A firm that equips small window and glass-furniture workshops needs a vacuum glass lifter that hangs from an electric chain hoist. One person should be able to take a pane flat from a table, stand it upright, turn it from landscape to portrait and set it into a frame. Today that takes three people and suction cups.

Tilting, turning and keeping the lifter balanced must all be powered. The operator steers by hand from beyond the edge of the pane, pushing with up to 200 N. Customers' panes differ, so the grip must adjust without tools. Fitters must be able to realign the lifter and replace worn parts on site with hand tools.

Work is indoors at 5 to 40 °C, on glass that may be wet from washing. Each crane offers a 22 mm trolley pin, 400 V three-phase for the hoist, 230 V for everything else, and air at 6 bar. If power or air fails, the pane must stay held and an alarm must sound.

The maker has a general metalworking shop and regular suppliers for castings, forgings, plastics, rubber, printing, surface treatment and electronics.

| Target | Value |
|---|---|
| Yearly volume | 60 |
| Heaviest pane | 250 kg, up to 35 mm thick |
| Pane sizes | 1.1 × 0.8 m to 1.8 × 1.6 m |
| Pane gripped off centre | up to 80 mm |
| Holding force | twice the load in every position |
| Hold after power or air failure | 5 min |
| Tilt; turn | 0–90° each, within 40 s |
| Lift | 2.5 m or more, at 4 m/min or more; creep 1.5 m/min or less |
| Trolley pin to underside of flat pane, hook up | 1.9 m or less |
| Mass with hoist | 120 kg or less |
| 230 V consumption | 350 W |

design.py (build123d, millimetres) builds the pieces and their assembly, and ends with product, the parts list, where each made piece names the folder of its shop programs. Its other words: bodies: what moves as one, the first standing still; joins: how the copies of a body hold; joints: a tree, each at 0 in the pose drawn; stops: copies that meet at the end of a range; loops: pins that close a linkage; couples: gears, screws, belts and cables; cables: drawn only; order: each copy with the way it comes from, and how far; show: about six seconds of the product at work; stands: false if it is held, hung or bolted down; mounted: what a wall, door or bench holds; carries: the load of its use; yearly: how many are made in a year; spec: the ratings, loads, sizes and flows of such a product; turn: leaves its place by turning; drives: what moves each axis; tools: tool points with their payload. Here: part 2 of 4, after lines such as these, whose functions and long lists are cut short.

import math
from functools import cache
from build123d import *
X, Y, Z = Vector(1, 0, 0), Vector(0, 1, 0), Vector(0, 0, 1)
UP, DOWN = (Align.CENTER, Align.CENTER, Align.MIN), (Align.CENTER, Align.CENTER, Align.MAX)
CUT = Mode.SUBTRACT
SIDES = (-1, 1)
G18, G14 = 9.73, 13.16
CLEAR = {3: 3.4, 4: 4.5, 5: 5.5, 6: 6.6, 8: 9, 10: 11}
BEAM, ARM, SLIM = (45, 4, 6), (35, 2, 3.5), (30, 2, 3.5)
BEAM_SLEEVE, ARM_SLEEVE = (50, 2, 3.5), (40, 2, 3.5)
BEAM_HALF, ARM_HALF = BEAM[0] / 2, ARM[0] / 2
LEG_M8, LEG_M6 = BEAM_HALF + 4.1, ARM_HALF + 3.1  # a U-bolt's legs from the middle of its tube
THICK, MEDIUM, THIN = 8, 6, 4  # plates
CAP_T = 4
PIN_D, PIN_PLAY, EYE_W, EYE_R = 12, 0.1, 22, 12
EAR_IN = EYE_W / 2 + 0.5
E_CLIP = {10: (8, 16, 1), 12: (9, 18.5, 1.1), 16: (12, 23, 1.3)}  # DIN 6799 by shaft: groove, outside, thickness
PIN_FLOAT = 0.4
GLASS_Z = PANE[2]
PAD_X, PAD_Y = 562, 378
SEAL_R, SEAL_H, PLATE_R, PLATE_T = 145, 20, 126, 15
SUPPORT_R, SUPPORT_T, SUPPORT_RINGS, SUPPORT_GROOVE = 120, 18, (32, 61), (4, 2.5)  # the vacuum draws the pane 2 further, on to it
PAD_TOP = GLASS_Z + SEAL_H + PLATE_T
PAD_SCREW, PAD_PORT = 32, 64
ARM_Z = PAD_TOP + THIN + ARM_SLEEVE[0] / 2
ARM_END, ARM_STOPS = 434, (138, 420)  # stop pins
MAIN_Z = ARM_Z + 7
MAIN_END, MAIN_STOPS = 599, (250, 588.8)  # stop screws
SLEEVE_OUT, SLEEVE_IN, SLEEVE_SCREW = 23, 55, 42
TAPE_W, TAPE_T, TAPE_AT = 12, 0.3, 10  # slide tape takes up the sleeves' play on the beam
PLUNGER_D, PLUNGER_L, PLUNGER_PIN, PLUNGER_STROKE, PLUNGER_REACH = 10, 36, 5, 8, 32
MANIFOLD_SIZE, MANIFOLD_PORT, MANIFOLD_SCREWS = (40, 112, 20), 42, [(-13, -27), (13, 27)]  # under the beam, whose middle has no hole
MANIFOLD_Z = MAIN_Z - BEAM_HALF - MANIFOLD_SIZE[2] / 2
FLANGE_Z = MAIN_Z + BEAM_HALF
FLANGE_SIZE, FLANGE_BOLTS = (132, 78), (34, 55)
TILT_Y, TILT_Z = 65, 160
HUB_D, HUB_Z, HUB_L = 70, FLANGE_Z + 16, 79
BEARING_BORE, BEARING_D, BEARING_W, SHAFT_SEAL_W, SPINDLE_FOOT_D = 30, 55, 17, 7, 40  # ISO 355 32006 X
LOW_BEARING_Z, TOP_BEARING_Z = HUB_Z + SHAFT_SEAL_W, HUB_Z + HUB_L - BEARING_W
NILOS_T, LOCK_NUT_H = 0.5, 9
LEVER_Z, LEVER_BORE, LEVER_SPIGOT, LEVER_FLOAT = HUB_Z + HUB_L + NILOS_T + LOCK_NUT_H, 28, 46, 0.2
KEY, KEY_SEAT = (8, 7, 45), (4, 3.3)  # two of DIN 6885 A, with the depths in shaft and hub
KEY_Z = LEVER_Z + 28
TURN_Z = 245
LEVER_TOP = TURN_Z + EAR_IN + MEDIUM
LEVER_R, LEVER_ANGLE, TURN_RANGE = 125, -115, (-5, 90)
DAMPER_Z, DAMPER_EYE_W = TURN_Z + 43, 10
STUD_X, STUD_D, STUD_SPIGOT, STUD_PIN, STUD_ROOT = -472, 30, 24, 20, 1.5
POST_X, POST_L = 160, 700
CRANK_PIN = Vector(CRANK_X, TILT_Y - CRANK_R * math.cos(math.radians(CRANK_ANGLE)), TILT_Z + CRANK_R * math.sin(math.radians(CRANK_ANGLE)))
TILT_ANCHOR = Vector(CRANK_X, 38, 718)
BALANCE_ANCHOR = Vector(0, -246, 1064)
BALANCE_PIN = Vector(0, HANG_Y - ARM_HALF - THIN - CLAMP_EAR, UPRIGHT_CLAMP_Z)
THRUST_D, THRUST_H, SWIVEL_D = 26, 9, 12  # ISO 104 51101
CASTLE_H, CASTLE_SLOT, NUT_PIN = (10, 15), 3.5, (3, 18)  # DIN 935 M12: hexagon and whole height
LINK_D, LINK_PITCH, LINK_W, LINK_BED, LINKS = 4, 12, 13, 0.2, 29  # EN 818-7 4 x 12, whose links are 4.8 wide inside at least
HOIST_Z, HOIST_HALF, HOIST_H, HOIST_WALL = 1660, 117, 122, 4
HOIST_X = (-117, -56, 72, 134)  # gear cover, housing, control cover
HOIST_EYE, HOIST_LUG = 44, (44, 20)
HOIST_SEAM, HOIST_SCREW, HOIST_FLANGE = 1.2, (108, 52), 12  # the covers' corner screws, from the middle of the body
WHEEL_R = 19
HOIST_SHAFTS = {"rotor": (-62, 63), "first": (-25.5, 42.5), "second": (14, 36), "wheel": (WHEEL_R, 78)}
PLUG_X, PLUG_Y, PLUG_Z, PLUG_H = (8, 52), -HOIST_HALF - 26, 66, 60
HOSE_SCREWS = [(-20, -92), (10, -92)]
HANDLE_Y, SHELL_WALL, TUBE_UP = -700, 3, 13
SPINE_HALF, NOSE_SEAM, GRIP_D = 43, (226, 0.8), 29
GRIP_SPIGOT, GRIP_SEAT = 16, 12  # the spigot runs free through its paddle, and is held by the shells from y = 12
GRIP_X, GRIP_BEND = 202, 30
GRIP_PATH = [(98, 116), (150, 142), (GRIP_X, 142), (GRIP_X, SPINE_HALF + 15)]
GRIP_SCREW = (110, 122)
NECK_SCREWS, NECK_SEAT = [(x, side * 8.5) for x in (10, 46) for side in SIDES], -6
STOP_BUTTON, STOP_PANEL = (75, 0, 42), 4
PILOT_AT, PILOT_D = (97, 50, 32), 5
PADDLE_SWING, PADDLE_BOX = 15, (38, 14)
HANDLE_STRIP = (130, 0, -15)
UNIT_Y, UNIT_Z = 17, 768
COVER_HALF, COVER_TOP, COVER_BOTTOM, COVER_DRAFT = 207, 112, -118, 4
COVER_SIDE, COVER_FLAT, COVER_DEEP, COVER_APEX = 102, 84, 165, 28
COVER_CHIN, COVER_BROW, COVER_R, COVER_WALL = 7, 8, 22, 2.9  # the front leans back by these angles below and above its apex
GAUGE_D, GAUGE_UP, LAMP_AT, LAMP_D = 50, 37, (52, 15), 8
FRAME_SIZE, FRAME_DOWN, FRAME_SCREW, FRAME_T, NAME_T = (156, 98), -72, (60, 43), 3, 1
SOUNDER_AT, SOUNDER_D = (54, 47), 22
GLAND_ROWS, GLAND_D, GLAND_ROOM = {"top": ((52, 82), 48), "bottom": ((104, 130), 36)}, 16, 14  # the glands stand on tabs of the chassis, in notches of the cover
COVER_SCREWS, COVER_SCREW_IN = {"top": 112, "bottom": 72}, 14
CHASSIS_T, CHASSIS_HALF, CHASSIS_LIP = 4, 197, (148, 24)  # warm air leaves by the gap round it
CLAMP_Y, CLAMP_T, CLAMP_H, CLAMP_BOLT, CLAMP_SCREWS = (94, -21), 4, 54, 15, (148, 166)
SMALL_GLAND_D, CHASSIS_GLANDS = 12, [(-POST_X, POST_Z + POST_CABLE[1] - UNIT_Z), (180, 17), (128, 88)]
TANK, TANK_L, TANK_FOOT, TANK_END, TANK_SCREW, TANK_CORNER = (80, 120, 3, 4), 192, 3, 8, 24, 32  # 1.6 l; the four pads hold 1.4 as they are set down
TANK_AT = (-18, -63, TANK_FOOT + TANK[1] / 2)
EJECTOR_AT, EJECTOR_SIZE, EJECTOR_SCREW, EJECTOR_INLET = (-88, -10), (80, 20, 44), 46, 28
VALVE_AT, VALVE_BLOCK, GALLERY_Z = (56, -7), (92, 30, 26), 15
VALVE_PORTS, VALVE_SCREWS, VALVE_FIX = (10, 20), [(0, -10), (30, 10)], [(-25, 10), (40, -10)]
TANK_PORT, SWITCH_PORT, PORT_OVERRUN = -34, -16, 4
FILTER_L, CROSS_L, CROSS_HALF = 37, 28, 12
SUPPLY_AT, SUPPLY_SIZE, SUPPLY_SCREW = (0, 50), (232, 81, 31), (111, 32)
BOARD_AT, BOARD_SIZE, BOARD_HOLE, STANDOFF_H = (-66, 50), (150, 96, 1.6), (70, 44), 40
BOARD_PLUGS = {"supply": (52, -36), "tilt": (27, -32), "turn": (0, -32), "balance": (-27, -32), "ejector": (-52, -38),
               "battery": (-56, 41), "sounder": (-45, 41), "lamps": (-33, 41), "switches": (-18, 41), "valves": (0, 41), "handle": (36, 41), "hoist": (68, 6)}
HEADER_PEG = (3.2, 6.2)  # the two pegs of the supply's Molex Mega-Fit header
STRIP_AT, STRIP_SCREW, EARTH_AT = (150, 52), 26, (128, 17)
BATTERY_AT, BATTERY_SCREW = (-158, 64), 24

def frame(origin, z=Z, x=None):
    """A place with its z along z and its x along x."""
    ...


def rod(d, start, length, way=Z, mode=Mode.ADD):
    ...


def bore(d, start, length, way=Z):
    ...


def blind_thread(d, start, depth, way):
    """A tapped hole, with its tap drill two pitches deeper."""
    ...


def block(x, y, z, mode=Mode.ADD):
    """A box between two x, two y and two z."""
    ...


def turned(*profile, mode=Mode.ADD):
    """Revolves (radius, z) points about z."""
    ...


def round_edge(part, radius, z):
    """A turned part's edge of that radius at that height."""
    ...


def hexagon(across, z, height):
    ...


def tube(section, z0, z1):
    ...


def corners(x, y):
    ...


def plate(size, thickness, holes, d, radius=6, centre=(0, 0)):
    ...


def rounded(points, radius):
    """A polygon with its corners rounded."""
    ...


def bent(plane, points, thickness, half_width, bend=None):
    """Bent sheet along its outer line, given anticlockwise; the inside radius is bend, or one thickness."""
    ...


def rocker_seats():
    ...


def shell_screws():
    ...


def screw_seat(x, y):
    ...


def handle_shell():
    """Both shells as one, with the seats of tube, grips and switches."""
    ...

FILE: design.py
def make_upper_shell():
    with BuildPart() as part:
        add(handle_shell())
        split(bisect_by=Plane.XY, keep=Keep.TOP)
        bore(31, STOP_BUTTON, 5)
        bore(22.5, (*STOP_BUTTON[:2], 0), 50)  # IEC 60947-5-1 22 mm mounting hole
        with Locations(*rocker_seats()):
            Box(31, 16, 10, align=UP, mode=CUT)
            Box(26.4, 11.4, 20, mode=CUT)
        bore(PILOT_D + 3, PILOT_AT, 5)
        bore(PILOT_D, PILOT_AT, 6, -Z)
        with Locations(*[(x, y) for x, y in shell_screws() if (x, abs(y)) != GRIP_SCREW]):
            Cylinder(1.4, 14, align=UP, mode=CUT)
        with Locations(*[(x, y, TUBE_UP + SLIM[0] / 2) for x, y in NECK_SCREWS]):
            Cylinder(2.5, 7, align=UP, mode=CUT)
    return part.part


def make_lower_shell():
    with BuildPart() as part:
        add(handle_shell())
        split(bisect_by=Plane.XY, keep=Keep.BOTTOM)
        for d, depth, spots in ((4, 50, shell_screws()), (7.5, 50, [(x, y, screw_seat(x, y)) for x, y in shell_screws()]),
                                (CLEAR[4], 50, NECK_SCREWS), (8, 50, [(x, y, NECK_SEAT) for x, y in NECK_SCREWS]),
                                (2.8, 9, [(HANDLE_STRIP[0] + side * 19, 0, HANDLE_STRIP[2]) for side in SIDES])):
            with Locations(*spots):
                Cylinder(d / 2, depth, align=DOWN, mode=CUT)
    return part.part


def make_grip():
    with BuildPart() as part:
        with BuildLine() as path:
            FilletPolyline(*GRIP_PATH, radius=GRIP_BEND)
        with BuildSketch(Plane(path.line @ 0, z_dir=path.line % 0)):
            Circle(GRIP_D / 2)
        sweep(path=path.line)
        rod(GRIP_SPIGOT, (*GRIP_PATH[-1], 0), GRIP_PATH[-1][1] - GRIP_SEAT, -Y)
        bore(2.8, (*GRIP_SCREW, -20), 40)
    return part.part


# ---------------------------------------------------------------- vacuum unit

def wall_of(name, u, v):
    """A place on the cover's outside with z outward. On the front, v runs up from the apex; on the other walls, forward from the rim."""
    root = {"brow": Pos(0, COVER_APEX, COVER_DEEP) * Rot(-COVER_BROW, 0, 0),
            "chin": Pos(0, COVER_APEX, COVER_DEEP) * Rot(COVER_CHIN, 0, 0),
            "top": Pos(0, COVER_TOP, 0) * Rot(COVER_DRAFT - 90, 0, 0),
            "bottom": Pos(0, COVER_BOTTOM, 0) * Rot(90 - COVER_DRAFT, 0, 0),
            "left": Pos(-COVER_HALF, 0, 0) * Rot(0, COVER_DRAFT - 90, 0) * Rot(0, 0, 90)}[name]
    return root * Pos(u, -v if name in ("top", "left") else v, 0)


def cover_screws():
    return [wall_of(wall, side * x, COVER_SCREW_IN) for wall, x in COVER_SCREWS.items() for side in SIDES]


def frame_screws():
    return [wall_of("chin", x, FRAME_DOWN + y) for x, y in corners(*FRAME_SCREW)]


def lamp_seats():
    return [wall_of("brow", side * LAMP_AT[0], LAMP_AT[1]) for side in SIDES]


def gland_seats():
    return [wall_of(wall, x, forward) * Pos(0, 0, -COVER_WALL) for wall, (xs, forward) in GLAND_ROWS.items() for x in xs]


def gland_notch(wall):
    """An outline in x and z from behind the rim round a wall's glands."""
    (x0, x1), forward = GLAND_ROWS[wall]
    with BuildSketch(Plane.XZ, mode=Mode.PRIVATE) as outline:
        with Locations(((x0 + x1) / 2, forward + GLAND_ROOM)):
            RectangleRounded(x1 - x0 + 2 * GLAND_ROOM, forward + 3 * GLAND_ROOM, GLAND_ROOM - 2, align=(Align.CENTER, Align.MAX))
    return outline.sketch


@cache
def cover_body(wall=0.0):
    """The solid hood; with a wall, the room under it, over which it is formed."""
    draft, chin, brow = (math.tan(math.radians(a)) for a in (COVER_DRAFT, COVER_CHIN, COVER_BROW))
    back = -3 * COVER_R
    low = (COVER_DEEP - chin * (COVER_APEX - COVER_BOTTOM)) / (1 - chin * draft)
    high = (COVER_DEEP - brow * (COVER_TOP - COVER_APEX)) / (1 - brow * draft)
    half = [(COVER_HALF - draft * back, back), (COVER_HALF - draft * COVER_SIDE, COVER_SIDE), (COVER_FLAT - 16, COVER_DEEP + 10)]
    with BuildPart() as part:
        with BuildSketch(Plane.XZ):
            Polygon(*half, *[(-x, z) for x, z in reversed(half)], align=None)
            offset(amount=-COVER_R, kind=Kind.INTERSECTION)
        extrude(amount=200, both=True)
        with BuildSketch(Plane.YZ):
            Polygon((COVER_BOTTOM + draft * back, back), (COVER_TOP - draft * back, back), (COVER_TOP - draft * high, high), (COVER_APEX, COVER_DEEP), (COVER_BOTTOM + draft * low, low), align=None)
            offset(amount=-COVER_R, kind=Kind.INTERSECTION)
        extrude(amount=300, both=True, mode=Mode.INTERSECT)
        offset(amount=COVER_R - wall, kind=Kind.ARC)
    return part.part


def cover_holes():
    return [(GAUGE_D, [wall_of("brow", 0, GAUGE_UP)]), (LAMP_D, lamp_seats()), (SOUNDER_D, [wall_of("left", *SOUNDER_AT)]), (CLEAR[4], cover_screws() + frame_screws())]


def make_cover():
    skin, room = cover_body(), cover_body(COVER_WALL)
    with BuildPart() as part:
        add(skin)
        add(room, mode=CUT)
        split(bisect_by=Plane.XY.offset(0.5), keep=Keep.TOP)  # the rim clears the clamps
        for wall, side in zip(GLAND_ROWS, (1, -1)):  # the cover comes off with all supply lines in place
            extrude(gland_notch(wall), 150, dir=side * Y, mode=CUT)
        for d, seats in cover_holes():
            with Locations(*seats):
                Cylinder(d / 2, 14, mode=CUT)
    return part.part


def make_name_plate():
    with BuildPart() as part:
        plate(FRAME_SIZE, NAME_T, corners(*FRAME_SCREW), CLEAR[4], 4)
    return part.part


def make_name_frame():
    with BuildPart() as part:
        plate(FRAME_SIZE, FRAME_T, corners(*FRAME_SCREW), CLEAR[4], 4)
        with BuildSketch():
            RectangleRounded(FRAME_SIZE[0] - 18, FRAME_SIZE[1] - 24, 2)
        extrude(amount=FRAME_T, mode=CUT)
    return part.part


def around(centre, spots):
    return [(centre[0] + x, centre[1] + y) for x, y in spots]


CLAMP_HOLES = [(side * x, y) for y in CLAMP_Y for side in SIDES for x in CLAMP_SCREWS]
TANK_HOLES = around(TANK_AT, corners((TANK_L + TANK_END) / 2, TANK_SCREW))
EJECTOR_HOLES = around(EJECTOR_AT, [(s * EJECTOR_SCREW, 0) for s in SIDES])
VALVE_HOLES = around(VALVE_AT, VALVE_FIX)
SUPPLY_HOLES = around(SUPPLY_AT, corners(*SUPPLY_SCREW))
BOARD_HOLES = around(BOARD_AT, corners(*BOARD_HOLE))
STRIP_HOLES = around(STRIP_AT, [(s * STRIP_SCREW, 0) for s in SIDES])
BATTERY_HOLES = around(BATTERY_AT, [(s * BATTERY_SCREW, 0) for s in SIDES])


def make_chassis():
    """A tray whose two lips take the cover's screws; a tab on each carries the glands."""
    draft, (half, lip), tall = math.radians(COVER_DRAFT), CHASSIS_LIP, 70
    top, bottom = COVER_TOP - COVER_WALL / math.cos(draft), COVER_BOTTOM + COVER_WALL / math.cos(draft)
    bend = 2 * CHASSIS_T * math.tan(math.pi / 4 + draft / 2)
    with BuildPart() as part:
        bent(Plane.YZ, [(bottom + tall * math.tan(draft), tall), (bottom, 0), (top, 0), (top - tall * math.tan(draft), tall)], CHASSIS_T, half)
        for (wall, ((x0, x1), forward)), ahead in zip(GLAND_ROWS.items(), (-1, 1)):
            left, right, end = x0 - GLAND_ROOM - 2, x1 + GLAND_ROOM + 2, forward + GLAND_ROOM + 4
            spare = [(-half - 9, lip), (left, lip), (left, end), (right, end), (right, lip), (half + 9, lip), (half + 9, tall + 9), (-half - 9, tall + 9)]
            extrude(wall_of(wall, 0, 0) * rounded([(x, ahead * v) for x, v in spare], 3), 14, both=True, mode=CUT)
        with BuildSketch():
            with Locations((0, (top + bottom) / 2)):
                RectangleRounded(2 * CHASSIS_HALF, top - bottom - 2 * bend - 4, 8)
        extrude(amount=CHASSIS_T)
        for d, spots in ((CLEAR[4], CLAMP_HOLES + TANK_HOLES), (SMALL_GLAND_D, CHASSIS_GLANDS), (3, BOARD_HOLES),
                         (4, EJECTOR_HOLES + VALVE_HOLES + SUPPLY_HOLES + STRIP_HOLES + BATTERY_HOLES + [EARTH_AT])):
            with Locations(*spots):
                Cylinder(d / 2, CHASSIS_T, align=UP, mode=CUT)
        for d, seats in ((4, cover_screws()), (GLAND_D, gland_seats())):
            with Locations(*seats):
                Cylinder(d / 2, 14, mode=CUT)
    return part.part


def make_unit_clamp():
    """An angle beside a post: its leg takes two U-bolts, its foot the chassis."""
    out, front = -BEAM_HALF - CLAMP_T, UNIT_Y - TILT_Y
    side = rounded([(front - 30, -CLAMP_H / 2), (LEG_M8 + 14, -CLAMP_H / 2), (LEG_M8 + 14, CLAMP_H / 2), (front - 30, CLAMP_H / 2)], 14)
    with BuildPart() as part:
        bent(Plane.XY, [(out, 60), (out, front), (POST_X - CLAMP_SCREWS[0] + 10, front)], CLAMP_T, CLAMP_H / 2)
        extrude(Plane.YZ * side, 60, both=True, mode=Mode.INTERSECT)
        for y, z in corners(LEG_M8, CLAMP_BOLT):
            bore(CLEAR[8], (out, y, z), CLAMP_T, X)
        for x in CLAMP_SCREWS:
            bore(4, (POST_X - x, front, 0), CLAMP_T, Y)
    return part.part


def make_reservoir_tube():
    height, depth, wall, radius = TANK
    with BuildPart() as part:
        with BuildSketch():
            RectangleRounded(height, depth, radius)
            RectangleRounded(height - 2 * wall, depth - 2 * wall, radius - wall, mode=CUT)
        extrude(amount=TANK_L / 2, both=True)
    return part.part


def make_reservoir_end():
    """Closes the tube and stands it on the chassis. Its G1/8 port lies against a wall: the drain on the floor at one end, the outlet at the top at the other."""
    height, depth, _, radius = TANK
    with BuildPart() as part:
        plate((height, depth + TANK_FOOT), TANK_END, [(TANK_CORNER, TANK_AT[2])], G18, radius, (0, (depth + TANK_FOOT) / 2))
        for side in SIDES:
            blind_thread(4, (side * TANK_SCREW, 0, TANK_END / 2), 10, Y)
    return part.part


def make_valve_block():
    """Two galleries end to end, the reservoir's and the pads'; the main valve on top bridges them. All ports are G1/8."""
    length, width, height = VALVE_BLOCK
    with BuildPart() as part:
        Box(length, width, height, align=UP)
        for side, port in zip(SIDES, VALVE_PORTS):
            bore(6, (side * length / 2, 0, GALLERY_Z), length / 2 - side * port + 2, -side * X)
            blind_thread(G18, (side * length / 2, 0, GALLERY_Z), 8, -side * X)
            bore(3, (port, 0, height), height - GALLERY_Z, -Z)
        for x in (TANK_PORT, SWITCH_PORT):
            bore(8.8, (x, 0, height), height - GALLERY_Z + PORT_OVERRUN, -Z)
            bore(G18, (x, 0, height), 7.5, -Z)
        for x, y in VALVE_SCREWS:
            blind_thread(3, (x, y, height), 6, -Z)
        for x, y in VALVE_FIX:
            bore(CLEAR[4], (x, y, 0), height)
    return part.part


def make_control_board():
    with BuildPart() as part:
        plate(BOARD_SIZE[:2], BOARD_SIZE[2], corners(*BOARD_HOLE), 3.2, 3)
        for x, y in around(BOARD_PLUGS["supply"], [(HEADER_PEG[0], side * HEADER_PEG[1]) for side in SIDES]):
            bore(3, (x, y, 0), BOARD_SIZE[2])
    return part.part


# ---------------------------------------------------------------- standard parts

def shank(d, length):
    turned((0, -length), (d / 2 - 0.5, -length), (d / 2, 0.5 - length), (d / 2, 0), (0, 0))


def socket(across, top, depth):
    with BuildSketch(Plane.XY.offset(top)) as key:
        RegularPolygon(across / 2, 6, major_radius=False)
    extrude(key.sketch, -depth, mode=CUT)


def button_screw(d, length):
    """ISO 7380"""
    head, high, key = {3: (5.7, 1.65, 2), 4: (7.6, 2.2, 2.5), 6: (10.5, 3.3, 4), 8: (14, 4.4, 5), 10: (17.5, 5.5, 6)}[d]
    with BuildPart() as part:
        with BuildSketch(Plane.XZ):
            with BuildLine():
                Polyline((0.2 * head, high), (0, high), (0, 0), (head / 2, 0), (head / 2, 0.15 * high))
                ThreePointArc((head / 2, 0.15 * high), (0.38 * head, 0.68 * high), (0.2 * head, high))
            make_face()
        revolve(axis=Axis.Z)
        shank(d, length)
        socket(key, high, high / 2)
    return part.part


def cap_screw(d, length):
    """ISO 4762"""
    head, key = {3: (5.5, 2.5), 4: (7, 3), 5: (8.5, 4)}[d]
    with BuildPart() as part:
        turned((0, 0), (head / 2, 0), (head / 2, 0.9 * d), (head / 2 - 0.1 * d, d), (0, d))
        shank(d, length)
        socket(key, d, d / 2)
    return part.part


def hex_bolt(length):
    """ISO 4017 M8"""
    with BuildPart() as part:
        hexagon(13, 0, 5.3)
        shank(8, length)
    return part.part


def tapping_screw(length):
    with BuildPart() as part:
        turned((0, -length), (0.35, -length), (1.75, 2.8 - length), (1.75, 0), (3.3, 0), (3.3, 1.7), (2.25, 2.9), (0, 2.9))
        block((-1.6, 1.6), (-0.4, 0.4), (1.6, 3), CUT)
        block((-0.4, 0.4), (-1.6, 1.6), (1.6, 3), CUT)
    return part.part


def nut(d, across, height, collar=0):
    with BuildPart() as part:
        hexagon(across, 0, height)
        corner, edge = across * 0.58, min(across * 0.06, height / 4)
        turned((0, 0), (across / 2 - 0.05, 0), (corner, edge), (corner, height - edge), (across / 2 - 0.05, height), (0, height), mode=Mode.INTERSECT)
        if collar:
            turned((0, height), (across * 0.47, height), (across * 0.4, height + collar), (0, height + collar))
        bore(d, (0, 0, 0), height + collar)
    return part.part


def castle_nut():
    with BuildPart() as part:
        add(nut(SWIVEL_D, 18, CASTLE_H[0]))
        rod(16, (0, 0, 0), CASTLE_H[1])
        bore(SWIVEL_D, (0, 0, 0), CASTLE_H[1])
        with Locations(*[Pos(0, 0, CASTLE_H[0]) * Rot(0, 0, angle) for angle in (0, 60, 120)]):
            Box(CASTLE_SLOT, 20, CASTLE_H[1], align=UP, mode=CUT)
    return part.part


def e_clip(shaft):
    d, outside, thickness = E_CLIP[shaft]
    with BuildPart() as part:
        with BuildSketch():
            Circle(outside / 2)
            Circle(d / 2, mode=CUT)
            Rectangle(outside, 0.84 * d, align=(Align.MIN, Align.CENTER), mode=CUT)
        extrude(amount=thickness)
    return part.part


U_BOLT_TIP = {8: BEAM_HALF + 21.5, 6: ARM_HALF + 12}


def u_bolt(d, half, leg):
    """A square U-bolt round a tube whose axis is y."""
    crown = -half - d / 2
    with BuildPart() as part:
        with BuildLine(Plane.XZ) as path:
            FilletPolyline((-leg, U_BOLT_TIP[d]), (-leg, crown), (leg, crown), (leg, U_BOLT_TIP[d]), radius=d / 2 + 3.5)
        with BuildSketch(Plane(path.line @ 0, z_dir=path.line % 0)):
            Circle(d / 2)
        sweep(path=path.line)
    return part.part


def tube_cap(section):
    side, wall, radius = section
    with BuildPart() as part:
        with BuildSketch():
            RectangleRounded(side, side, radius)
        extrude(amount=CAP_T)
        chamfer(part.faces().sort_by(Axis.Z)[-1].edges(), 1.2)
        tube((side - 2 * wall, 1.2, radius - wall), -8, 0)
    return part.part


LEVER_BUSH = 14


def clamp_lever(d, stud, reach, hub, high):
    """An adjustable clamping lever with a stud, or else a threaded bush; its handle points along x."""
    rise = reach * math.tan(math.radians(15))
    with BuildPart() as part:
        turned((0, 0), (hub / 2 - 1.5, 0), (hub / 2 - 1.5, 4), (hub / 2, 4), (hub / 2, high - 1.5), (hub / 2 - 1.5, high), (0, high))
        with Locations(frame((0, 0, high - 0.42 * hub), (reach, 0, rise))):
            Cone(0.38 * hub, 0.27 * hub, math.hypot(reach, rise), align=UP)
        with Locations((reach, 0, high - 0.42 * hub + rise)):
            Sphere(0.3 * hub)
        if stud:
            shank(d, stud)
        else:
            bore(d, (0, 0, 0), LEVER_BUSH)
    return part.part


def plunger_pin():
    """Half a turn of its handle, which points along x, draws it back against its spring."""
    r, hub = PLUNGER_PIN / 2, PLUNGER_L + 4
    with BuildPart() as part:
        turned((0, -PLUNGER_STROKE), (r - 0.5, -PLUNGER_STROKE), (r, 0.5 - PLUNGER_STROKE), (r, PLUNGER_L), (PLUNGER_D / 2, PLUNGER_L), (PLUNGER_D / 2, hub + 3), (PLUNGER_D / 2 - 1, hub + 4), (0, hub + 4))
        rod(6, (0, 0, hub), PLUNGER_REACH, X)
        with Locations((PLUNGER_REACH, 0, hub)):
            Sphere(3.5)
    return part.part


def carriage_bolt(length):
    """DIN 603 M8"""
    with BuildPart() as part:
        with Locations((0, 0, -9)):
            Sphere(13.5)
        split(bisect_by=Plane.XY)
        Box(8, 8, 5, align=DOWN)
        shank(8, length)
    return part.part


def spring_pin(d, length):
    """ISO 8752, as it sits in its hole."""
    r = d / 2 + 0.02
    with BuildPart() as part:
        turned((0.3 * d, 0), (r - 0.4, 0), (r, 1), (r, length - 1), (r - 0.4, length), (0.3 * d, length))
    return part.part


def slide_tape():
    with BuildPart() as part:
        block((-SLEEVE_OUT, SLEEVE_IN), (-TAPE_W / 2, TAPE_W / 2), (0, TAPE_T))
    return part.part


def cable_clamp():
    """Screwed to a wall at z = 0, it grips a cable that runs along x."""
    middle = SLIM[0] / 2 - SLIM[1]
    with BuildPart() as part:
        block((-5, 5), (-5.5, 5.5), (0, middle + 5.5))
        bore(6, (-5, 0, middle), 10, X)
        bore(4, (0, 0, 0), 8)
    return part.part


def roller_cone():
    """The inner ring with its rollers; its back face is z = 0."""
    with BuildPart() as part:
        turned((BEARING_BORE / 2, 0), (21, 0), (21, 3), (25, 4), (22.5, BEARING_W - 1), (18, BEARING_W - 1), (18, BEARING_W), (BEARING_BORE / 2, BEARING_W))
    return part.part


def roller_cup():
    with BuildPart() as part:
        turned((25.05, 4), (BEARING_D / 2, 4), (BEARING_D / 2, BEARING_W), (22.55, BEARING_W), (22.55, BEARING_W - 1))
    return part.part


def lock_nut():
    """KMK 6, with its locking insert"""
    with BuildPart() as part:
        turned((15, 0), (20, 0), (22.5, 1.5), (22.5, LOCK_NUT_H), (15, LOCK_NUT_H))
        with PolarLocations(22.5, 4):
            Box(4, 5, LOCK_NUT_H, align=UP, mode=CUT)
    return part.part


def feather_key():
    with BuildPart() as part:
        with BuildSketch():
            SlotOverall(KEY[2], KEY[0])
        extrude(amount=KEY[1])
    return part.part


def dowel(d, length):
    with BuildPart() as part:
        turned((0, 0), (d / 2 - 0.5, 0), (d / 2, 0.5), (d / 2, length - 0.5), (d / 2 - 0.5, length), (0, length))
    return part.part


def insert():
    with BuildPart() as part:
        rod(5, (0, 0, -6), 6)
        bore(4, (0, 0, -6), 6)
    return part.part


def load_chain():
    with BuildPart() as link:
        with BuildSketch(Plane.YZ, mode=Mode.PRIVATE) as loop:
            SlotOverall(LINK_PITCH + LINK_D, LINK_W - LINK_D, rotation=90)
        path = loop.sketch.wire()
        with BuildSketch(Plane(path @ 0, z_dir=path % 0)):
            Circle(LINK_D / 2)
        sweep(path=path)
    with BuildPart() as part:
        with Locations(*[Pos(0, 0, k * (LINK_PITCH + LINK_BED)) * Rot(0, 0, 90 * (k + 1)) for k in range(LINKS)]):
            add(link.part)
    return part.part


def grommet(hole, wall):
    with BuildPart() as part:
        turned((hole / 2 - 2.5, 3), (hole / 2 + 2, 3), (hole / 2 + 4, 1.5), (hole / 2 + 4, 0), (hole / 2, 0), (hole / 2, -wall), (hole / 2 + 2, -wall), (hole / 2 + 1, -wall - 1.5), (hole / 2 - 2.5, -wall - 1.5))
    return part.part


def cable_gland(d, across, high, widest):
    with BuildPart() as part:
        hexagon(across, 0, 4)
        turned((0, -9), (d / 2, -9), (d / 2, 6), (across / 2 + 0.5, 6), (across / 2 + 0.5, high - 6), (d / 2, high), (0, high))
        bore(widest, (0, 0, -9), high + 9)
    return part.part


# ---------------------------------------------------------------- pneumatic and electric units

FITTING_L, ELBOW_H, ELBOW_L = 18, 15, 20


def push_fitting():
    with BuildPart() as part:
        hexagon(11, 0.2, 6)
        turned((0, -6), (G18 / 2, -6), (G18 / 2, 0.2), (5.3, 0.2), (5.3, FITTING_L - 2), (5.8, FITTING_L - 2), (5.8, FITTING_L), (0, FITTING_L))
        bore(4, (0, 0, -6), 10)
        bore(6.2, (0, 0, 4), FITTING_L)
    return part.part


def push_elbow(thread, across, screwed, hose):
    """Its hose leaves along x."""
    with BuildPart() as part:
        hexagon(across, 0, 5)
        rod(thread, (0, 0, -screwed), screwed)
        rod(12.5, (0, 0, 5), ELBOW_H + 2)
        rod(11.5, (0, 0, ELBOW_H), ELBOW_L, X)
        bore(5, (0, 0, -screwed), screwed + ELBOW_H + 4)
        bore(4, (0, 0, ELBOW_H), 6, X)
        bore(hose + 0.2, (6, 0, ELBOW_H), ELBOW_L, X)
    return part.part


def screw_in(d, length, passage=0):
    """A round unit on a G1/8 stub with its hexagon."""
    with BuildPart() as part:
        rod(G18, (0, 0, -6), 6)
        hexagon(14, 0, 6)
        if length > 6:
            turned((0, 6), (d / 2, 6), (d / 2, length - 2), (d / 2 - 2, length), (0, length))
        if passage:
            bore(passage, (0, 0, -6), length + 6)
    return part.part


def air_coupling():
    with BuildPart() as part:
        hexagon(19, 0, 7)
        turned((0, -14), (5.5, -14), (5.5, -10), (7, -10), (7, 7), (6, 7), (6, 22), (0, 22))
        bore(6.2, (0, 0, -14), 36)
        bore(8.2, (0, 0, 6), 16)
    return part.part


def main_valve():
    x0, x1 = VALVE_SCREWS[0][0] - 5, VALVE_SCREWS[1][0] + 4
    with BuildPart() as part:
        block((x0, x1), (-15, 15), (0, 20))
        block((x0 + 10, x1 - 8), (-11, 11), (20, 62))
        for x, y in VALVE_SCREWS:
            bore(CLEAR[3], (x, y, 0), 20)
        for x in VALVE_PORTS:
            bore(3, (x, 0, 0), 9)
        block(VALVE_PORTS, (-1, 1), (6, 8), CUT)
    return part.part


def ejector():
    """Air inlet, solenoid and silencer on top; the vacuum port in its end."""
    length, width, height = EJECTOR_SIZE
    with BuildPart() as part:
        add(footed_box(length, width, height, EJECTOR_SCREW))
        block((-14, 16), (-9, 9), (height, height + 26))
        rod(16, (-28, 0, height), 40)
        rod(11, (EJECTOR_INLET, 0, height), 6)
        bore(6.2, (EJECTOR_INLET, 0, height + 6), 14, -Z)
        bore(7.2, (EJECTOR_INLET, 0, height - 2), 3, -Z)  # the air switch's ridge catches here
        bore(6.2, (length / 2, 0, GALLERY_Z), 14, -X)
    return part.part


def air_switch():
    """A tee pushed into the ejector's air inlet; the hose enters its top, and the pressure switch lies along x."""
    with BuildPart() as part:
        rod(6, (0, 0, -12), 12)
        turned((0, -10.1), (3, -10.1), (3.5, -8.1), (0, -8.1))  # the ridge that the inlet's collet holds
        rod(12, (0, 0, 0), 16)
        rod(14, (0, 0, 8), 34, X)
        bore(4, (0, 0, -12), 18)
        bore(6.2, (0, 0, 6), 10)
    return part.part


def vacuum_filter():
    """Air runs along z; the bowl, which catches water, hangs along x."""
    with BuildPart() as part:
        add(screw_in(14, 6))
        block((-12, 12), (-12, 12), (5, FILTER_L))
        rod(24, (12, 0, FILTER_L - 16), 44, X)
        bore(6, (0, 0, -6), FILTER_L + 6)
        bore(G18, (0, 0, FILTER_L), 7, -Z)
    return part.part


CROSS_MIDDLE = Z * (CROSS_L - CROSS_HALF)
CROSS_PORTS = (Z, -X, -Y)  # feed hose, gauge, switch


def cross_piece():
    with BuildPart() as part:
        add(screw_in(14, 6))
        with Locations(CROSS_MIDDLE):
            Box(2 * CROSS_HALF, 2 * CROSS_HALF, 2 * CROSS_HALF)
        bore(6, (0, 0, -6), CROSS_L)
        for port in CROSS_PORTS:
            bore(6, CROSS_MIDDLE, CROSS_HALF, port)
            bore(G18, CROSS_MIDDLE + port * CROSS_HALF, 7, -port)
    return part.part


def power_supply():
    length, width, height = SUPPLY_SIZE
    with BuildPart() as part:
        plate((length, width), 2, corners(*SUPPLY_SCREW), CLEAR[4], 1)
        block((10 - length / 2, length / 2 - 24), (-width / 2, width / 2), (2, height))
        block((length / 2 - 24, length / 2 - 10), (-24, 24), (2, 16))
    return part.part


def footed_box(length, width, height, screw):
    with BuildPart() as part:
        plate((2 * screw + 10, 12), 2, [(s * screw, 0) for s in SIDES], CLEAR[4], 2)
        Box(length, width, height, align=UP)
    return part.part


def terminal_strip():
    with BuildPart() as part:
        add(footed_box(40, 44, 14, STRIP_SCREW))
        with GridLocations(6.6, 1, 6, 1):
            Box(6, 26, 34, align=UP)
    return part.part


def handle_strip():
    with BuildPart() as part:
        plate((48, 10), 2, [(s * 19, 0) for s in SIDES], 3.8, 2)
        Box(28, 16, 14, align=UP)
    return part.part


def standoff():
    with BuildPart() as part:
        hexagon(5.5, 0, STANDOFF_H)
        rod(3, (0, 0, -5), 5)
        bore(3, (0, 0, STANDOFF_H), 7, -Z)
    return part.part


def panel_unit(hole, bezel, proud, deep):
    with BuildPart() as part:
        turned((0, -deep), (hole / 2, -deep), (hole / 2, 0), (bezel / 2, 0), (bezel / 2, proud * 0.6), (bezel / 2 - proud * 0.4, proud), (0, proud))
    return part.part


def pilot_lamp():
    """An LED in its snap-in holder, whose barb catches under the shell's wall."""
    r, barb = PILOT_D / 2, -SHELL_WALL - 0.1
    with BuildPart() as part:
        add(panel_unit(PILOT_D, 7, 2, 12))
        turned((0, barb - 2), (r, barb - 2), (r + 0.4, barb), (0, barb))
    return part.part


def gauge_case():
    r = GAUGE_D / 2
    with BuildPart() as part:
        turned((0, -32), (5, -32), (5, -18), (r, -18), (r, 0), (r + 2, 0), (r + 2, 11), (r + 1, 12), (r - 1, 12), (r - 1, 8), (0, 8))
        bore(6.2, (0, 0, -32), 10)
        rod(2, (0, 0, 8), 3)
    return part.part


def gauge_dial():
    with BuildPart() as part:
        rod(GAUGE_D - 2, (0, 0, 8), 1)
        bore(3, (0, 0, 8), 1)
        with Locations((0, 0, 8.7)):
            with PolarLocations(GAUGE_D / 2 - 5, 11, -45, 270, endpoint=True):
                Box(4, 0.6, 1, align=UP, mode=CUT)
    return part.part


def gauge_pointer():
    with BuildPart() as part:
        rod(5, (0, 0, 9.5), 1.5)
        with BuildSketch(Plane.XY.offset(10)):
            Polygon((-6, -1.2), (17, -0.3), (17, 0.3), (-6, 1.2), align=None, rotation=-35)
        extrude(amount=0.6)
        bore(2, (0, 0, 9), 3)
    return part.part


def stop_base():
    with BuildPart() as part:
        turned((0, -26), (11, -26), (11, 0), (14.5, 0), (14.5, 3), (9, 7), (0, 7))
    return part.part


def stop_head():
    with BuildPart() as part:
        turned((0, 7), (7, 7), (7, 11), (11.5, 13), (11.5, 22), (9.5, 24.5), (0, 25))
    return part.part


def rocker():
    with BuildPart() as part:
        block((-13.2, 13.2), (-5.7, 5.7), (-18, 0))
        with BuildSketch(Plane.XZ):
            Polygon((-15, 0), (15, 0), (14, 5), (0, 6), (-13, 9), (-15, 7), align=None)
        extrude(amount=6.5, both=True)
    return part.part


PADDLE_LUG = (14.5, 2)  # the lug that the paddle's stops catch: reach, half width


def paddle_switch():
    """The spring-centred sensor of a thumb paddle, about the grip's axis, which is z."""
    side, thick = PADDLE_BOX
    with BuildPart() as part:
        block((-side / 2, side / 2), (-side / 2, side / 2), (25, 25 + thick))
        bore(22.2, (0, 0, 25), thick)
        with BuildSketch(Plane.XY.offset(29)):
            for turn in SIDES:
                Rectangle(PADDLE_LUG[0] + 0.5, 2 * PADDLE_LUG[1], turn * PADDLE_SWING, (Align.MIN, Align.CENTER))
            Rectangle(PADDLE_LUG[0] + 1, 6, align=(Align.MIN, Align.CENTER))
        extrude(amount=6, mode=CUT)
    return part.part


def paddle(down):
    """Thumb wing above, finger lobe below; down is the sign of y that points down."""
    lobe = rounded([(-8, 14 * down), (14, 14 * down), (22, 33 * down), (0, 37 * down)], 6)
    wing = rounded([(-14, -27 * down), (34, -32 * down), (34, -20 * down), (14, -4 * down), (-14, -14 * down)], 4)
    with BuildPart() as part:
        turned((0, 25), (11, 25), (11, SPINE_HALF + 1), (25, SPINE_HALF + 1), (25, SPINE_HALF + 8), (19, SPINE_HALF + 14), (0, SPINE_HALF + 14))
        extrude(Plane.XY.offset(SPINE_HALF + 1) * lobe, 12, dir=Z)
        extrude(Plane.XY.offset(SPINE_HALF + 1) * wing, 26, dir=Z)
        bore(GRIP_D + 3, (0, 0, SPINE_HALF + 14), 20)
        block((10, PADDLE_LUG[0]), (-PADDLE_LUG[1], PADDLE_LUG[1]), (29.5, 34.5))
        bore(GRIP_SPIGOT + 2, (0, 0, 25), 40)
    return part.part


# ---------------------------------------------------------------- linear actuators and damper
# Each lies along x from its rear eye

MOTOR_OFFSET, ROD_D, SCREW_D = 58, 22, 12
TURN_PIN = Vector(LEVER_R * math.cos(math.radians(LEVER_ANGLE)), LEVER_R * math.sin(math.radians(LEVER_ANGLE)), TURN_Z)
TURN_ANCHOR = Vector(STUD_X, 0, TURN_Z)
TILT_LENGTH, TURN_LENGTH, BALANCE_LENGTH = (CRANK_PIN - TILT_ANCHOR).length, (TURN_PIN - TURN_ANCHOR).length, (BALANCE_PIN - BALANCE_ANCHOR).length
TILT_STROKE, TURN_STROKE, BALANCE_STROKE = (-1, 241), (-11, 154), (-66, 66)  # as their limit switches are set
TILT_TUBE, TURN_TUBE, BALANCE_TUBE = 412, 345, 217
NUT_HOME = 98  # where a long actuator's nut begins when it is drawn in
ACTUATOR_LEAD = Vector(28, MOTOR_OFFSET, 0)


def eye(x, neck, width=EYE_W, pin=PIN_D):
    """An eye at x whose neck runs so far along x."""
    rod(pin + 2 * EYE_R - PIN_D, (x, 0, -width / 2), width)
    block((x, x + neck), (-9, 9), (-width / 2, width / 2))
    bore(pin, (x, 0, -width), 2 * width)


def twin(x0, x1, radius, mode=Mode.ADD):
    """The outline round screw and motor."""
    with BuildSketch(Plane.YZ.offset(x0)) as outline:
        with Locations((MOTOR_OFFSET / 2, 0)):
            SlotOverall(MOTOR_OFFSET + 2 * radius, 2 * radius)
    extrude(outline.sketch, x1 - x0, mode=mode)


def actuator_housing(shroud, pin=PIN_D):
    with BuildPart() as part:
        twin(28, 92, 31)
        fillet(part.faces().sort_by(Axis.X)[0].edges(), 9)
        twin(52, 53.2, 32, CUT)  # the seam of the gear cover
        twin(52, 53.2, 30)
        twin(92, 215, 28.5)
        for side in SIDES:  # the crease between motor and screw
            bore(14, (92, MOTOR_OFFSET / 2, side * 32), 123, X)
        rod(53, (215, 0, 0), shroud - 215, X)
        rod(30, (20, 0, 0), 8, X)
        eye(0, 20, pin=pin)
        chamfer(round_edge(part, pin / 2, -EYE_W / 2), STUD_ROOT)
        twin(36, 66, 28, CUT)
        bore(32, (70, 0, 0), 14, X)
        bore(SCREW_D + 1, (66, 0, 0), 30, X)
        bore(46, (92, 0, 0), shroud, X)
        bore(50, (70, MOTOR_OFFSET, 0), 142, X)
        bore(8, (66, MOTOR_OFFSET, 0), 4, X)
        bore(7, ACTUATOR_LEAD, 10, X)
    return part.part


def actuator_tube(end):
    with BuildPart() as part:
        rod(46, (92, 0, 0), end - 92, X)
        block((240, end - 8), (0, 27), (-11, 11))  # the channel of the limit switches
        bore(36, (92, 0, 0), end - 98, X)
    return part.part


def actuator_wiper(end):
    with BuildPart() as part:
        rod(48, (end, 0, 0), 4, X)
        rod(30, (end - 4, 0, 0), 4, X)
        bore(ROD_D + 0.1, (end - 4, 0, 0), 8, X)
    return part.part


def guide_tube(end):
    with BuildPart() as part:
        add(actuator_tube(end - 4))
        bore(ROD_D + 0.1, (92, 0, 0), end, X)
        bore(30, (end - 8, 0, 0), 4, X)
    return part.part


def actuator_motor():
    with BuildPart() as part:
        rod(50, (70, MOTOR_OFFSET, 0), 120, X)
        rod(22, (190, MOTOR_OFFSET, 0), 10, X)
        rod(6, (52, MOTOR_OFFSET, 0), 18, X)
        rod(12, (54, MOTOR_OFFSET, 0), 10, X)
    return part.part


def actuator_gears():
    """The cluster between the motor's pinion and the screw's wheel, at its pitch circles."""
    with BuildPart() as part:
        rod(40, (54, MOTOR_OFFSET - 26.1, 0), 10, X)
        rod(13, (42, MOTOR_OFFSET - 26.1, 0), 12, X)
        rod(6, (36, MOTOR_OFFSET - 26.1, 0), 30, X)
    return part.part


def actuator_screw(end):
    """The lead screw with its wheel and thrust bearing."""
    with BuildPart() as part:
        rod(SCREW_D, (40, 0, 0), end - 60, X)
        rod(50.6, (42, 0, 0), 10, X)
        rod(32, (70, 0, 0), 14, X)
    return part.part


def actuator_rod(length, stroke):
    start = NUT_HOME - stroke[0]
    with BuildPart() as part:
        rod(ROD_D, (start, 0, 0), length - 13 - start, X)
        rod(35.8, (start, 0, 0), 30, X)
        eye(length, -16)
        bore(SCREW_D + 0.2, (start, 0, 0), length - 22 - start, X)
    return part.part


BALANCE_GEAR, BALANCE_MOTOR, BALANCE_NUT, BALANCE_NOSE = 48, 23.6, 57, 18
BALANCE_LEAD = Vector(BALANCE_GEAR, -19, 60)

def balance_housing():
    """An L: the tube along x with its tapered nose, and the motor across it under a faceted cap."""
    nose = BALANCE_TUBE - BALANCE_NOSE
    with BuildPart() as part:
        with BuildSketch(Plane.YZ.offset(20)):
            with Locations((-2, 0)):
                RectangleRounded(40, 40, 7)
        extrude(amount=nose - 20)
        with BuildSketch(Plane.YZ.offset(nose)):
            with Locations((-1, 0)):
                RectangleRounded(35, 37, 8)
        extrude(amount=BALANCE_NOSE, taper=6)
        for z0, z1, inset in ((-22, 30, 0), (30, 31.2, 1), (31.2, 100, 0)):
            with BuildSketch(Plane.XY.offset(z0)):
                with Locations((BALANCE_GEAR, 12)):
                    Rectangle(54 - 2 * inset, 66 - 2 * inset)
                chamfer(vertices(), 9 - 0.6 * inset)
            extrude(amount=z1 - z0)
        chamfer(part.faces().sort_by(Axis.Z)[-1].edges(), 3)
        eye(0, 20)
        bore(28, (BALANCE_NUT - 1, 0, 0), BALANCE_TUBE - BALANCE_NUT - 6, X)
        bore(16.1, (BALANCE_NUT, 0, 0), BALANCE_TUBE, X)
        bore(11, (24, 0, 0), 60, X)
        bore(22, (26, 0, 0), 8, X)
        block((BALANCE_GEAR - 8, BALANCE_GEAR + 8), (-19, 31), (-19, 24), CUT)
        bore(36, (BALANCE_GEAR, BALANCE_MOTOR, 24), 72)
    return part.part


def balance_motor():
    with BuildPart() as part:
        rod(36, (BALANCE_GEAR, BALANCE_MOTOR, 24), 64)
        rod(11, (BALANCE_GEAR, BALANCE_MOTOR, -14), 38)  # the worm, at its pitch circle
    return part.part


def balance_screw():
    with BuildPart() as part:
        rod(10, (26, 0, 0), BALANCE_TUBE - 34, X)
        rod(22, (26, 0, 0), 8, X)
        rod(36, (BALANCE_GEAR - 5, 0, 0), 10, X)
    return part.part


def balance_rod():
    start = BALANCE_NUT - BALANCE_STROKE[0]
    with BuildPart() as part:
        rod(16, (start, 0, 0), BALANCE_LENGTH - 12 - start, X)
        rod(27.8, (start, 0, 0), 20, X)
        eye(BALANCE_LENGTH, -13)
        bore(10.2, (start, 0, 0), BALANCE_LENGTH - 18 - start, X)
    return part.part


DAMPER_MOUTH = 125
DAMPER_PISTON = DAMPER_MOUTH + TURN_STROKE[1] + 16


def damper_rod():
    with BuildPart() as part:
        eye(0, 18, DAMPER_EYE_W)
        rod(8, (18, 0, 0), DAMPER_PISTON - 18, X)
        rod(17.9, (DAMPER_PISTON, 0, 0), 10, X)
    return part.part


def damper_cylinder():
    with BuildPart() as part:
        rod(22, (DAMPER_MOUTH, 0, 0), TURN_LENGTH - DAMPER_MOUTH - 16, X)
        eye(TURN_LENGTH, -18, DAMPER_EYE_W)
        bore(8.1, (DAMPER_MOUTH, 0, 0), 12, X)
        bore(18, (DAMPER_MOUTH + 12, 0, 0), TURN_LENGTH - DAMPER_MOUTH - 40, X)
    return part.part


# ---------------------------------------------------------------- chain hoist

def hoist_box(x0, x1, inset=0, taper=None, mode=Mode.ADD):
    """A length of the hoist's eight-sided body; taper names the end whose edges are broken."""
    with BuildPart() as box:
        with BuildSketch(Plane.YZ.offset(x0)):
            with Locations((0, HOIST_H / 2)):
                Rectangle(2 * (HOIST_HALF - inset), HOIST_H - 2 * inset)
            chamfer(vertices(), 14 - 0.6 * inset)
        extrude(amount=x1 - x0)
        if taper is not None:
            with BuildSketch(Plane.XY.offset(-1)):
                x, way = (x0, 1) if taper == 0 else (x1, -1)
                for side in SIDES:
                    Polygon((x - way, side * (HOIST_HALF - inset - 21)), (x - way, side * (HOIST_HALF + 5)), (x + way * (25 + inset), side * (HOIST_HALF + 5)), align=None)
            extrude(amount=HOIST_H + 2, dir=Z, mode=CUT)
            with BuildSketch(Plane.XZ):
                for z, up in ((inset, -1), (HOIST_H - inset, 1)):
                    Polygon((x - way, z - up * 8), (x - way, z + up), (x + way * 17, z + up), align=None)
            extrude(amount=HOIST_HALF + 2, both=True, mode=CUT)
    add(box.part, mode=mode)


def hoist_housing():
    _, x0, x1, _ = HOIST_X
    lug_y, lug_z = HOIST_LUG
    with BuildPart() as part:
        hoist_box(x0, x1, HOIST_SEAM)
        hoist_box(x0 + HOIST_SEAM, x1 - HOIST_SEAM)
        hoist_box(x0 + 8, x1 - 8, HOIST_WALL, mode=CUT)
        block((-24, 24), (-12, 56), (0, HOIST_H))  # the chain guide
        rod(103, (x0 + 4, *HOIST_SHAFTS["rotor"]), x1 - x0 - 8, X)  # the motor's barrel
        block((-19, 19), (-9, 2 * WHEEL_R + 9), (HOIST_SHAFTS["wheel"][1] - 28, HOIST_H - 8), CUT)
        for y in (0, 2 * WHEEL_R):
            bore(16, (0, y, 0), 70)
        for side in SIDES:
            for x in (-20, 8):
                rod(30, (x, side * lug_y, HOIST_H + lug_z), 12, X)
                block((x, x + 12), (side * lug_y - 15, side * lug_y + 15), (HOIST_H, HOIST_H + lug_z))
            bore(12, (-21, side * lug_y, HOIST_H + lug_z), 42, X)
        for name, d in (("rotor", 14), ("first", 8), ("second", 12), ("wheel", 20)):
            bore(d + 0.1, (x0, *HOIST_SHAFTS[name]), 8 if name in ("first", "second") else x1 - x0, X)
        bore(96, (-48, *HOIST_SHAFTS["rotor"]), 104, X)
        block((-22, x1 - 2), (-HOIST_HALF - 3, -HOIST_HALF), (PLUG_Z - 40, PLUG_Z + 40))
        for x in (-17, x1 - 7):  # the screws of the plug plate
            for side in SIDES:
                rod(6, (x, -HOIST_HALF - 3, PLUG_Z + side * 35), 2, -Y)
        for x, y in HOSE_SCREWS:
            rod(12, (x, y, 0), 16)
            bore(6, (x, y, 0), 12)
    return part.part


def hoist_cover(x0, x1, taper):
    """A hollow cover, with a screw at the foot of a flute in each corner."""
    seam, out = (x1, -X) if taper == 0 else (x0, X)
    spots = [Vector(seam, y, HOIST_H / 2 + z) for y, z in corners(*HOIST_SCREW)]
    with BuildPart() as room:
        hoist_box(*((x0 + 3, x1 + 1) if taper == 0 else (x0 - 1, x1 - 3)), 3, taper)
        for spot in spots:
            bore(18, spot, x1 - x0, out)
    with BuildPart() as part:
        hoist_box(x0, x1, taper=taper)
        add(room.part, mode=CUT)
        for spot in spots:
            bore(12, spot + out * HOIST_FLANGE, x1 - x0, out)
            with Locations(frame(spot + out * HOIST_FLANGE, out)):
                add(cap_screw(5, 6))
    return part.part


def hoist_gear_cover():
    x0, x1 = HOIST_X[:2]
    with BuildPart() as part:
        add(hoist_cover(x0, x1, 0))
        with Locations(frame((x0, -36, 42), -X)):
            Cone(21, 17, 5, align=UP)
        for side in SIDES:
            block((x0 + 12, x0 + 36), (side * (HOIST_HALF - 8), side * (HOIST_HALF + 2)), (56, 68))
            bore(7, (x0 + 12, side * (HOIST_HALF - 3), 62), 6, X)
    return part.part


def hoist_control_cover():
    return hoist_cover(*HOIST_X[2:], -1)


def hoist_eye():
    lug_y, lug_z = HOIST_LUG
    with BuildPart() as part:
        with BuildSketch(Plane.YZ.offset(-7)):
            Polygon((-lug_y, HOIST_H + lug_z - 13), (lug_y, HOIST_H + lug_z - 13), (lug_y + 9, HOIST_H + lug_z + 9), (17, HOIST_H + HOIST_EYE + 16), (-17, HOIST_H + HOIST_EYE + 16),
                    (-lug_y - 9, HOIST_H + lug_z + 9), align=None)
            with Locations((0, HOIST_H + HOIST_EYE)):
                Circle(23.5)
                Circle(12, mode=CUT)
        extrude(amount=14)
        for side in SIDES:
            rod(12, (-22, side * lug_y, HOIST_H + lug_z), 44, X)
        with BuildSketch(Plane.YZ.offset(-27), Plane.YZ.offset(20)):
            with Locations(*[(side * lug_y, HOIST_H + lug_z) for side in SIDES]):
                RegularPolygon(9, 6, major_radius=False)
        extrude(amount=7)
    return part.part


def hoist_plug(gland):
    """A hood with its cable gland above (1) or below (-1), and its latch on the outer side."""
    with BuildPart() as part:
        block((-20, 20), (-22, 23), (-PLUG_H / 2, PLUG_H / 2))
        chamfer(part.faces().sort_by(Axis.Y)[0].edges(), 6)
        block((-gland * 20, -gland * 24), (4, 23), (-24, 24))
        block((-gland * 20, -gland * 25), (4, 16), (-17, 17), CUT)
        rod(9, (0, 10, -gland * PLUG_H / 2), 5, -gland * Z)
        rod(22, (0, 0, gland * PLUG_H / 2), 10, gland * Z)
        rod(19, (0, 0, gland * (PLUG_H / 2 + 10)), 16, gland * Z)
        bore(10, (0, 0, 0), PLUG_H, gland * Z)
    return part.part


def on_shaft(name, *steps):
    """A shaft of the hoist along x, from (diameter, from, to) steps; wheels are drawn at their pitch circles."""
    with BuildPart() as part:
        for d, x0, x1 in steps:
            rod(d, (x0, *HOIST_SHAFTS[name]), x1 - x0, X)
    return part.part


def hoist_rotor():
    return on_shaft("rotor", (14, -60, 100), (13.6, -106, -60), (56, -28, 44), (44, -47, -41))


def hoist_stator():
    with BuildPart() as part:
        add(on_shaft("rotor", (96, -28, 44), (86, -39, 55)))
        bore(57, (-39, *HOIST_SHAFTS["rotor"]), 94, X)
    return part.part


def hoist_brake():
    with BuildPart() as part:
        add(on_shaft("rotor", (78, HOIST_X[2], 108)))
        bore(14.4, (HOIST_X[2], *HOIST_SHAFTS["rotor"]), 32, X)
    return part.part


def hoist_first_gear():
    return on_shaft("first", (8, -108, -49), (69.6, -106, -96), (15.8, -96, -80))


def hoist_second_gear():
    return on_shaft("second", (12, -92, -49), (63.8, -92, -80), (18.8, -80, -59))


def hoist_chain_wheel():
    y, z = HOIST_SHAFTS["wheel"]
    with BuildPart() as part:
        add(on_shaft("wheel", (20, -77, 80), (65.6, -77, -59), (23, -16, 16), (52, -16, -7.5), (52, 7.5, 16)))
        with Locations(frame((-10, y, z), X)):
            with PolarLocations(WHEEL_R, 5):
                Box(8, 20, 20, align=UP, mode=CUT)
    return part.part


def hoist_contactors():
    with BuildPart() as part:
        block((HOIST_X[2], HOIST_X[2] + 6), (-12, 88), (10, 54))
        for y in (-10, 23, 56):
            block((HOIST_X[2] + 6, HOIST_X[2] + 46), (y, y + 30), (12, 52))
    return part.part


def hoist_limit_switch():
    with BuildPart() as part:
        block((HOIST_X[2], HOIST_X[2] + 36), (-4, 60), (60, 102))
        bore(20.4, (HOIST_X[2], *HOIST_SHAFTS["wheel"]), 10, X)
    return part.part


def chain_container():
    def box(inset, top):
        with BuildPart() as solid:
            with BuildSketch(Plane.YZ):
                Polygon((22 + inset, top), (22 + inset, -148), (40 + inset / 2, -166 + inset), (143 - inset / 2, -166 + inset), (168 - inset, -140), (168 - inset, -88), (118 - inset, top), align=None)
            extrude(amount=54 - inset, both=True)
            chamfer(solid.faces().filter_by(Plane.YZ).edges().filter_by(lambda edge: edge.center().Z < top - 1), 12 - inset / 2)
        return solid.part
    outside, inside = box(0, -12), box(3, -11)
    with BuildPart() as part:
        add(outside)
        add(inside, mode=CUT)
        block((-54, 54), (21, 23.5), (-92, -62), CUT)  # the waist beside the chain
        for side in SIDES:
            block((side * 48, side * 54), (66, 92), (-22, 0))
            rod(13, (side * 54, 79, -9), 3, side * X)
    return part.part


# ---------------------------------------------------------------- where the copies go

PLACES, STRAPS = {}, []  # piece: [(station, place), ...]; each U-bolt with the tube that it grips


def place(station, piece, *places):
    PLACES.setdefault(piece, []).extend((station, spot) for spot in places)


def places(piece):
    return [spot for _, spot in PLACES[piece]]


def copies(station, *pieces):
    """The names of the copies at a station: of the pieces named, or of all."""
    return [f"{piece}-{k}" for piece in pieces or PLACES for k, (at, _) in enumerate(PLACES[piece], 1) if at == station]


def one(station, piece, k=0):
    return copies(station, piece)[k]


def strap(station, tube_copy, d, thickness, *seats):
    """U-bolts round a tube and through a plate on it, each with its nuts."""
    half, leg = (BEAM_HALF, LEG_M8) if d == 8 else (ARM_HALF, LEG_M6)
    place(station, f"U-bolt M{d}", *seats)
    STRAPS.extend([name, tube_copy, "clamp"] for name in copies(station, f"U-bolt M{d}")[-len(seats):])
    place(station, f"Nut M{d}", *[seat * Pos(side * leg, 0, half + thickness) for seat in seats for side in SIDES])


def pinned(station, piece, seat, grip, shaft=PIN_D):
    """A headed pin centred on the seat, with its E-clip."""
    place(station, piece, seat * Pos(0, 0, grip / 2))
    place(station, f"E-clip {shaft}", seat * Pos(0, 0, -grip / 2 - PIN_FLOAT - E_CLIP[shaft][2] - 0.025))


def across_x(x, y, z, thickness):
    """A plate drawn in the y-z plane, centred on x."""
    return frame((x - thickness / 2, y, z), X, Y)


def clamped(station, lever, seat, sleeve_half, tube_half, stud):
    """A weld nut on a sleeve, and the lever or bolt whose stud presses on the tube inside."""
    place(station, "Weld nut", seat * Pos(0, 0, sleeve_half))
    place(station, lever, seat * Pos(0, 0, tube_half + stud))


def indexed(station, seat):
    """A plunger in its weld nut, on a sleeve's face."""
    place(station, "Plunger nut", seat)
    place(station, "Plunger body", seat)
    place(f"{station} lock", "Plunger pin", seat)


QUADRANT_STUD, WELD_NUT_H = 60, 6.5
PADS = {f"pad {k}": side for k, side in enumerate(corners(1, 1), 1)}
CROSS_ARMS = {"left cross arm": -1, "right cross arm": 1}
SLEEVES = dict(zip(CROSS_ARMS, ("Left sleeve", "Right sleeve")))
POSTS = {"left post": -1, "right post": 1}

place("pane", "Glass pane", Location())
for station, (i, j) in PADS.items():
    centre = Pos(i * PAD_X, j * PAD_Y, 0)
    port = Rot(0, 0, {(-1, -1): 0, (-1, 1): 90, (1, 1): 180, (1, -1): 270}[i, j])
    place(station, "Pad plate", centre * Pos(0, 0, GLASS_Z + SEAL_H) * port)
    place(station, "Pad seal", centre * Pos(0, 0, GLASS_Z))
    place(station, "Pad support", centre * Pos(0, 0, GLASS_Z + SEAL_H - SUPPORT_T) * port)
    place(station, "Pad elbow", centre * frame((-i * PAD_PORT, j * PAD_PORT, PAD_TOP), Z, -j * Y))
    place(station, "Holder plate", centre * Pos(0, 0, PAD_TOP))
    place(station, "Screw M6x12", *[centre * Pos(x, y, PAD_TOP + THIN) for x, y in corners(PAD_SCREW, PAD_SCREW)])
    place(station, "Holder sleeve", centre * frame((0, 0, ARM_Z), Y, i * X))
    indexed(station, centre * frame((i * ARM_SLEEVE[0] / 2, 0, ARM_Z), i * X, -i * Y))
for station, i in CROSS_ARMS.items():
    place(station, SLEEVES[station], frame((i * PAD_X, 0, MAIN_Z), -i * X, Y))
    place(station, "Cross arm", *[frame((i * PAD_X, 0, ARM_Z), j * Y, -i * X) for j in SIDES])
    place(station, "Cross cheek", *[across_x(i * PAD_X + j * (ARM_HALF + THIN / 2), 0, MAIN_Z, THIN) for j in SIDES])
    indexed(station, frame((i * (PAD_X - SLEEVE_SCREW), BEAM_SLEEVE[0] / 2, MAIN_Z), Y, Vector(i, 0, 0.8)))  # aslant, so that the open handle clears a pad below it
    clamped(station, "Play screw", frame((i * PAD_X, 0, MAIN_Z), -Z), BEAM_SLEEVE[0] / 2, BEAM_HALF, 16)
    place(station, "Thin nut M8", places("Weld nut")[-1] * Pos(0, 0, WELD_NUT_H))
    place(station, "Slide tape", *[Pos(i * PAD_X, 0, MAIN_Z) * frame((0, 0, 0), -wall, -i * X) * Pos(0, j * TAPE_AT, BEAM_SLEEVE[1] - BEAM_SLEEVE[0] / 2) for wall in (-Y, Z, Y) for j in SIDES])
    for end, y in zip(("inner", "outer"), ARM_STOPS):
        place(f"{station} {end} stops", "Stop pin", *[frame((i * (PAD_X + ARM_HALF), j * y, ARM_Z), -i * X) for j in SIDES])
    place(station, "Cap 35", *[frame((i * PAD_X, j * ARM_END, ARM_Z), j * Y, X) for j in SIDES])

place("main beam", "Main beam", frame((0, 0, MAIN_Z), X, Y))
place("main beam", "Cap 45", *[frame((i * MAIN_END, 0, MAIN_Z), i * X, i * Y) for i in SIDES])
for station, x in zip(("beam inner stops", "beam outer stops"), MAIN_STOPS):
    place(station, "Screw M4x5", *[frame((i * x, 0, MAIN_Z - BEAM_HALF), -Z) for i in SIDES])
MANIFOLD_FEED = frame((0, MANIFOLD_SIZE[1] / 2, MANIFOLD_Z), Y, Z)
place("manifold", "Manifold", Pos(0, 0, MANIFOLD_Z))
place("manifold", "Push fitting", *[frame((i * MANIFOLD_SIZE[0] / 2, j * MANIFOLD_PORT, MANIFOLD_Z), i * X) for i, j in PADS.values()])
place("manifold", "Feed elbow", MANIFOLD_FEED)
place("manifold", "Screw M5x70", *[frame((x, y, MANIFOLD_Z - MANIFOLD_SIZE[2] / 2), -Z) for x, y in MANIFOLD_SCREWS])

LEVER = Rot(0, 0, LEVER_ANGLE)
place("spindle", "Spindle flange", Pos(0, 0, FLANGE_Z))
place("spindle", "Spindle", Pos(0, 0, FLANGE_Z) * LEVER)
strap("spindle", "Main beam-1", 8, THICK, *[frame((i * x, 0, MAIN_Z), Z, Y) for x in FLANGE_BOLTS for i in SIDES])
BEARING_SEATS = [Pos(0, 0, LOW_BEARING_Z), Pos(0, 0, TOP_BEARING_Z + BEARING_W) * Rot(180, 0, 0)]
place("spindle", "Bearing cone", *BEARING_SEATS)
place("spindle", "Sealing ring", Pos(0, 0, HUB_Z + HUB_L))
place("spindle", "Lock nut", Pos(0, 0, HUB_Z + HUB_L + NILOS_T))
place("lever", "Key", *[LEVER * frame((i * (LEVER_BORE / 2 - KEY_SEAT[0]), 0, KEY_Z), i * X, Z) for i in SIDES])
place("lever", "Lever hub", Pos(0, 0, LEVER_Z) * LEVER)
place("lever", "Lever plate", *[Pos(0, 0, z) * LEVER for z in (TURN_Z - EAR_IN - MEDIUM, TURN_Z + EAR_IN)])
place("lever", "End washer", Pos(0, 0, LEVER_TOP + LEVER_FLOAT))
place("lever", "Screw M10x20", Pos(0, 0, LEVER_TOP + LEVER_FLOAT + THIN))
place("lever", "Lever pin", Pos(TURN_PIN.X, TURN_PIN.Y, LEVER_TOP))
DAMPER_CLIP_Z = DAMPER_Z + DAMPER_EYE_W / 2 + PIN_FLOAT + 0.025
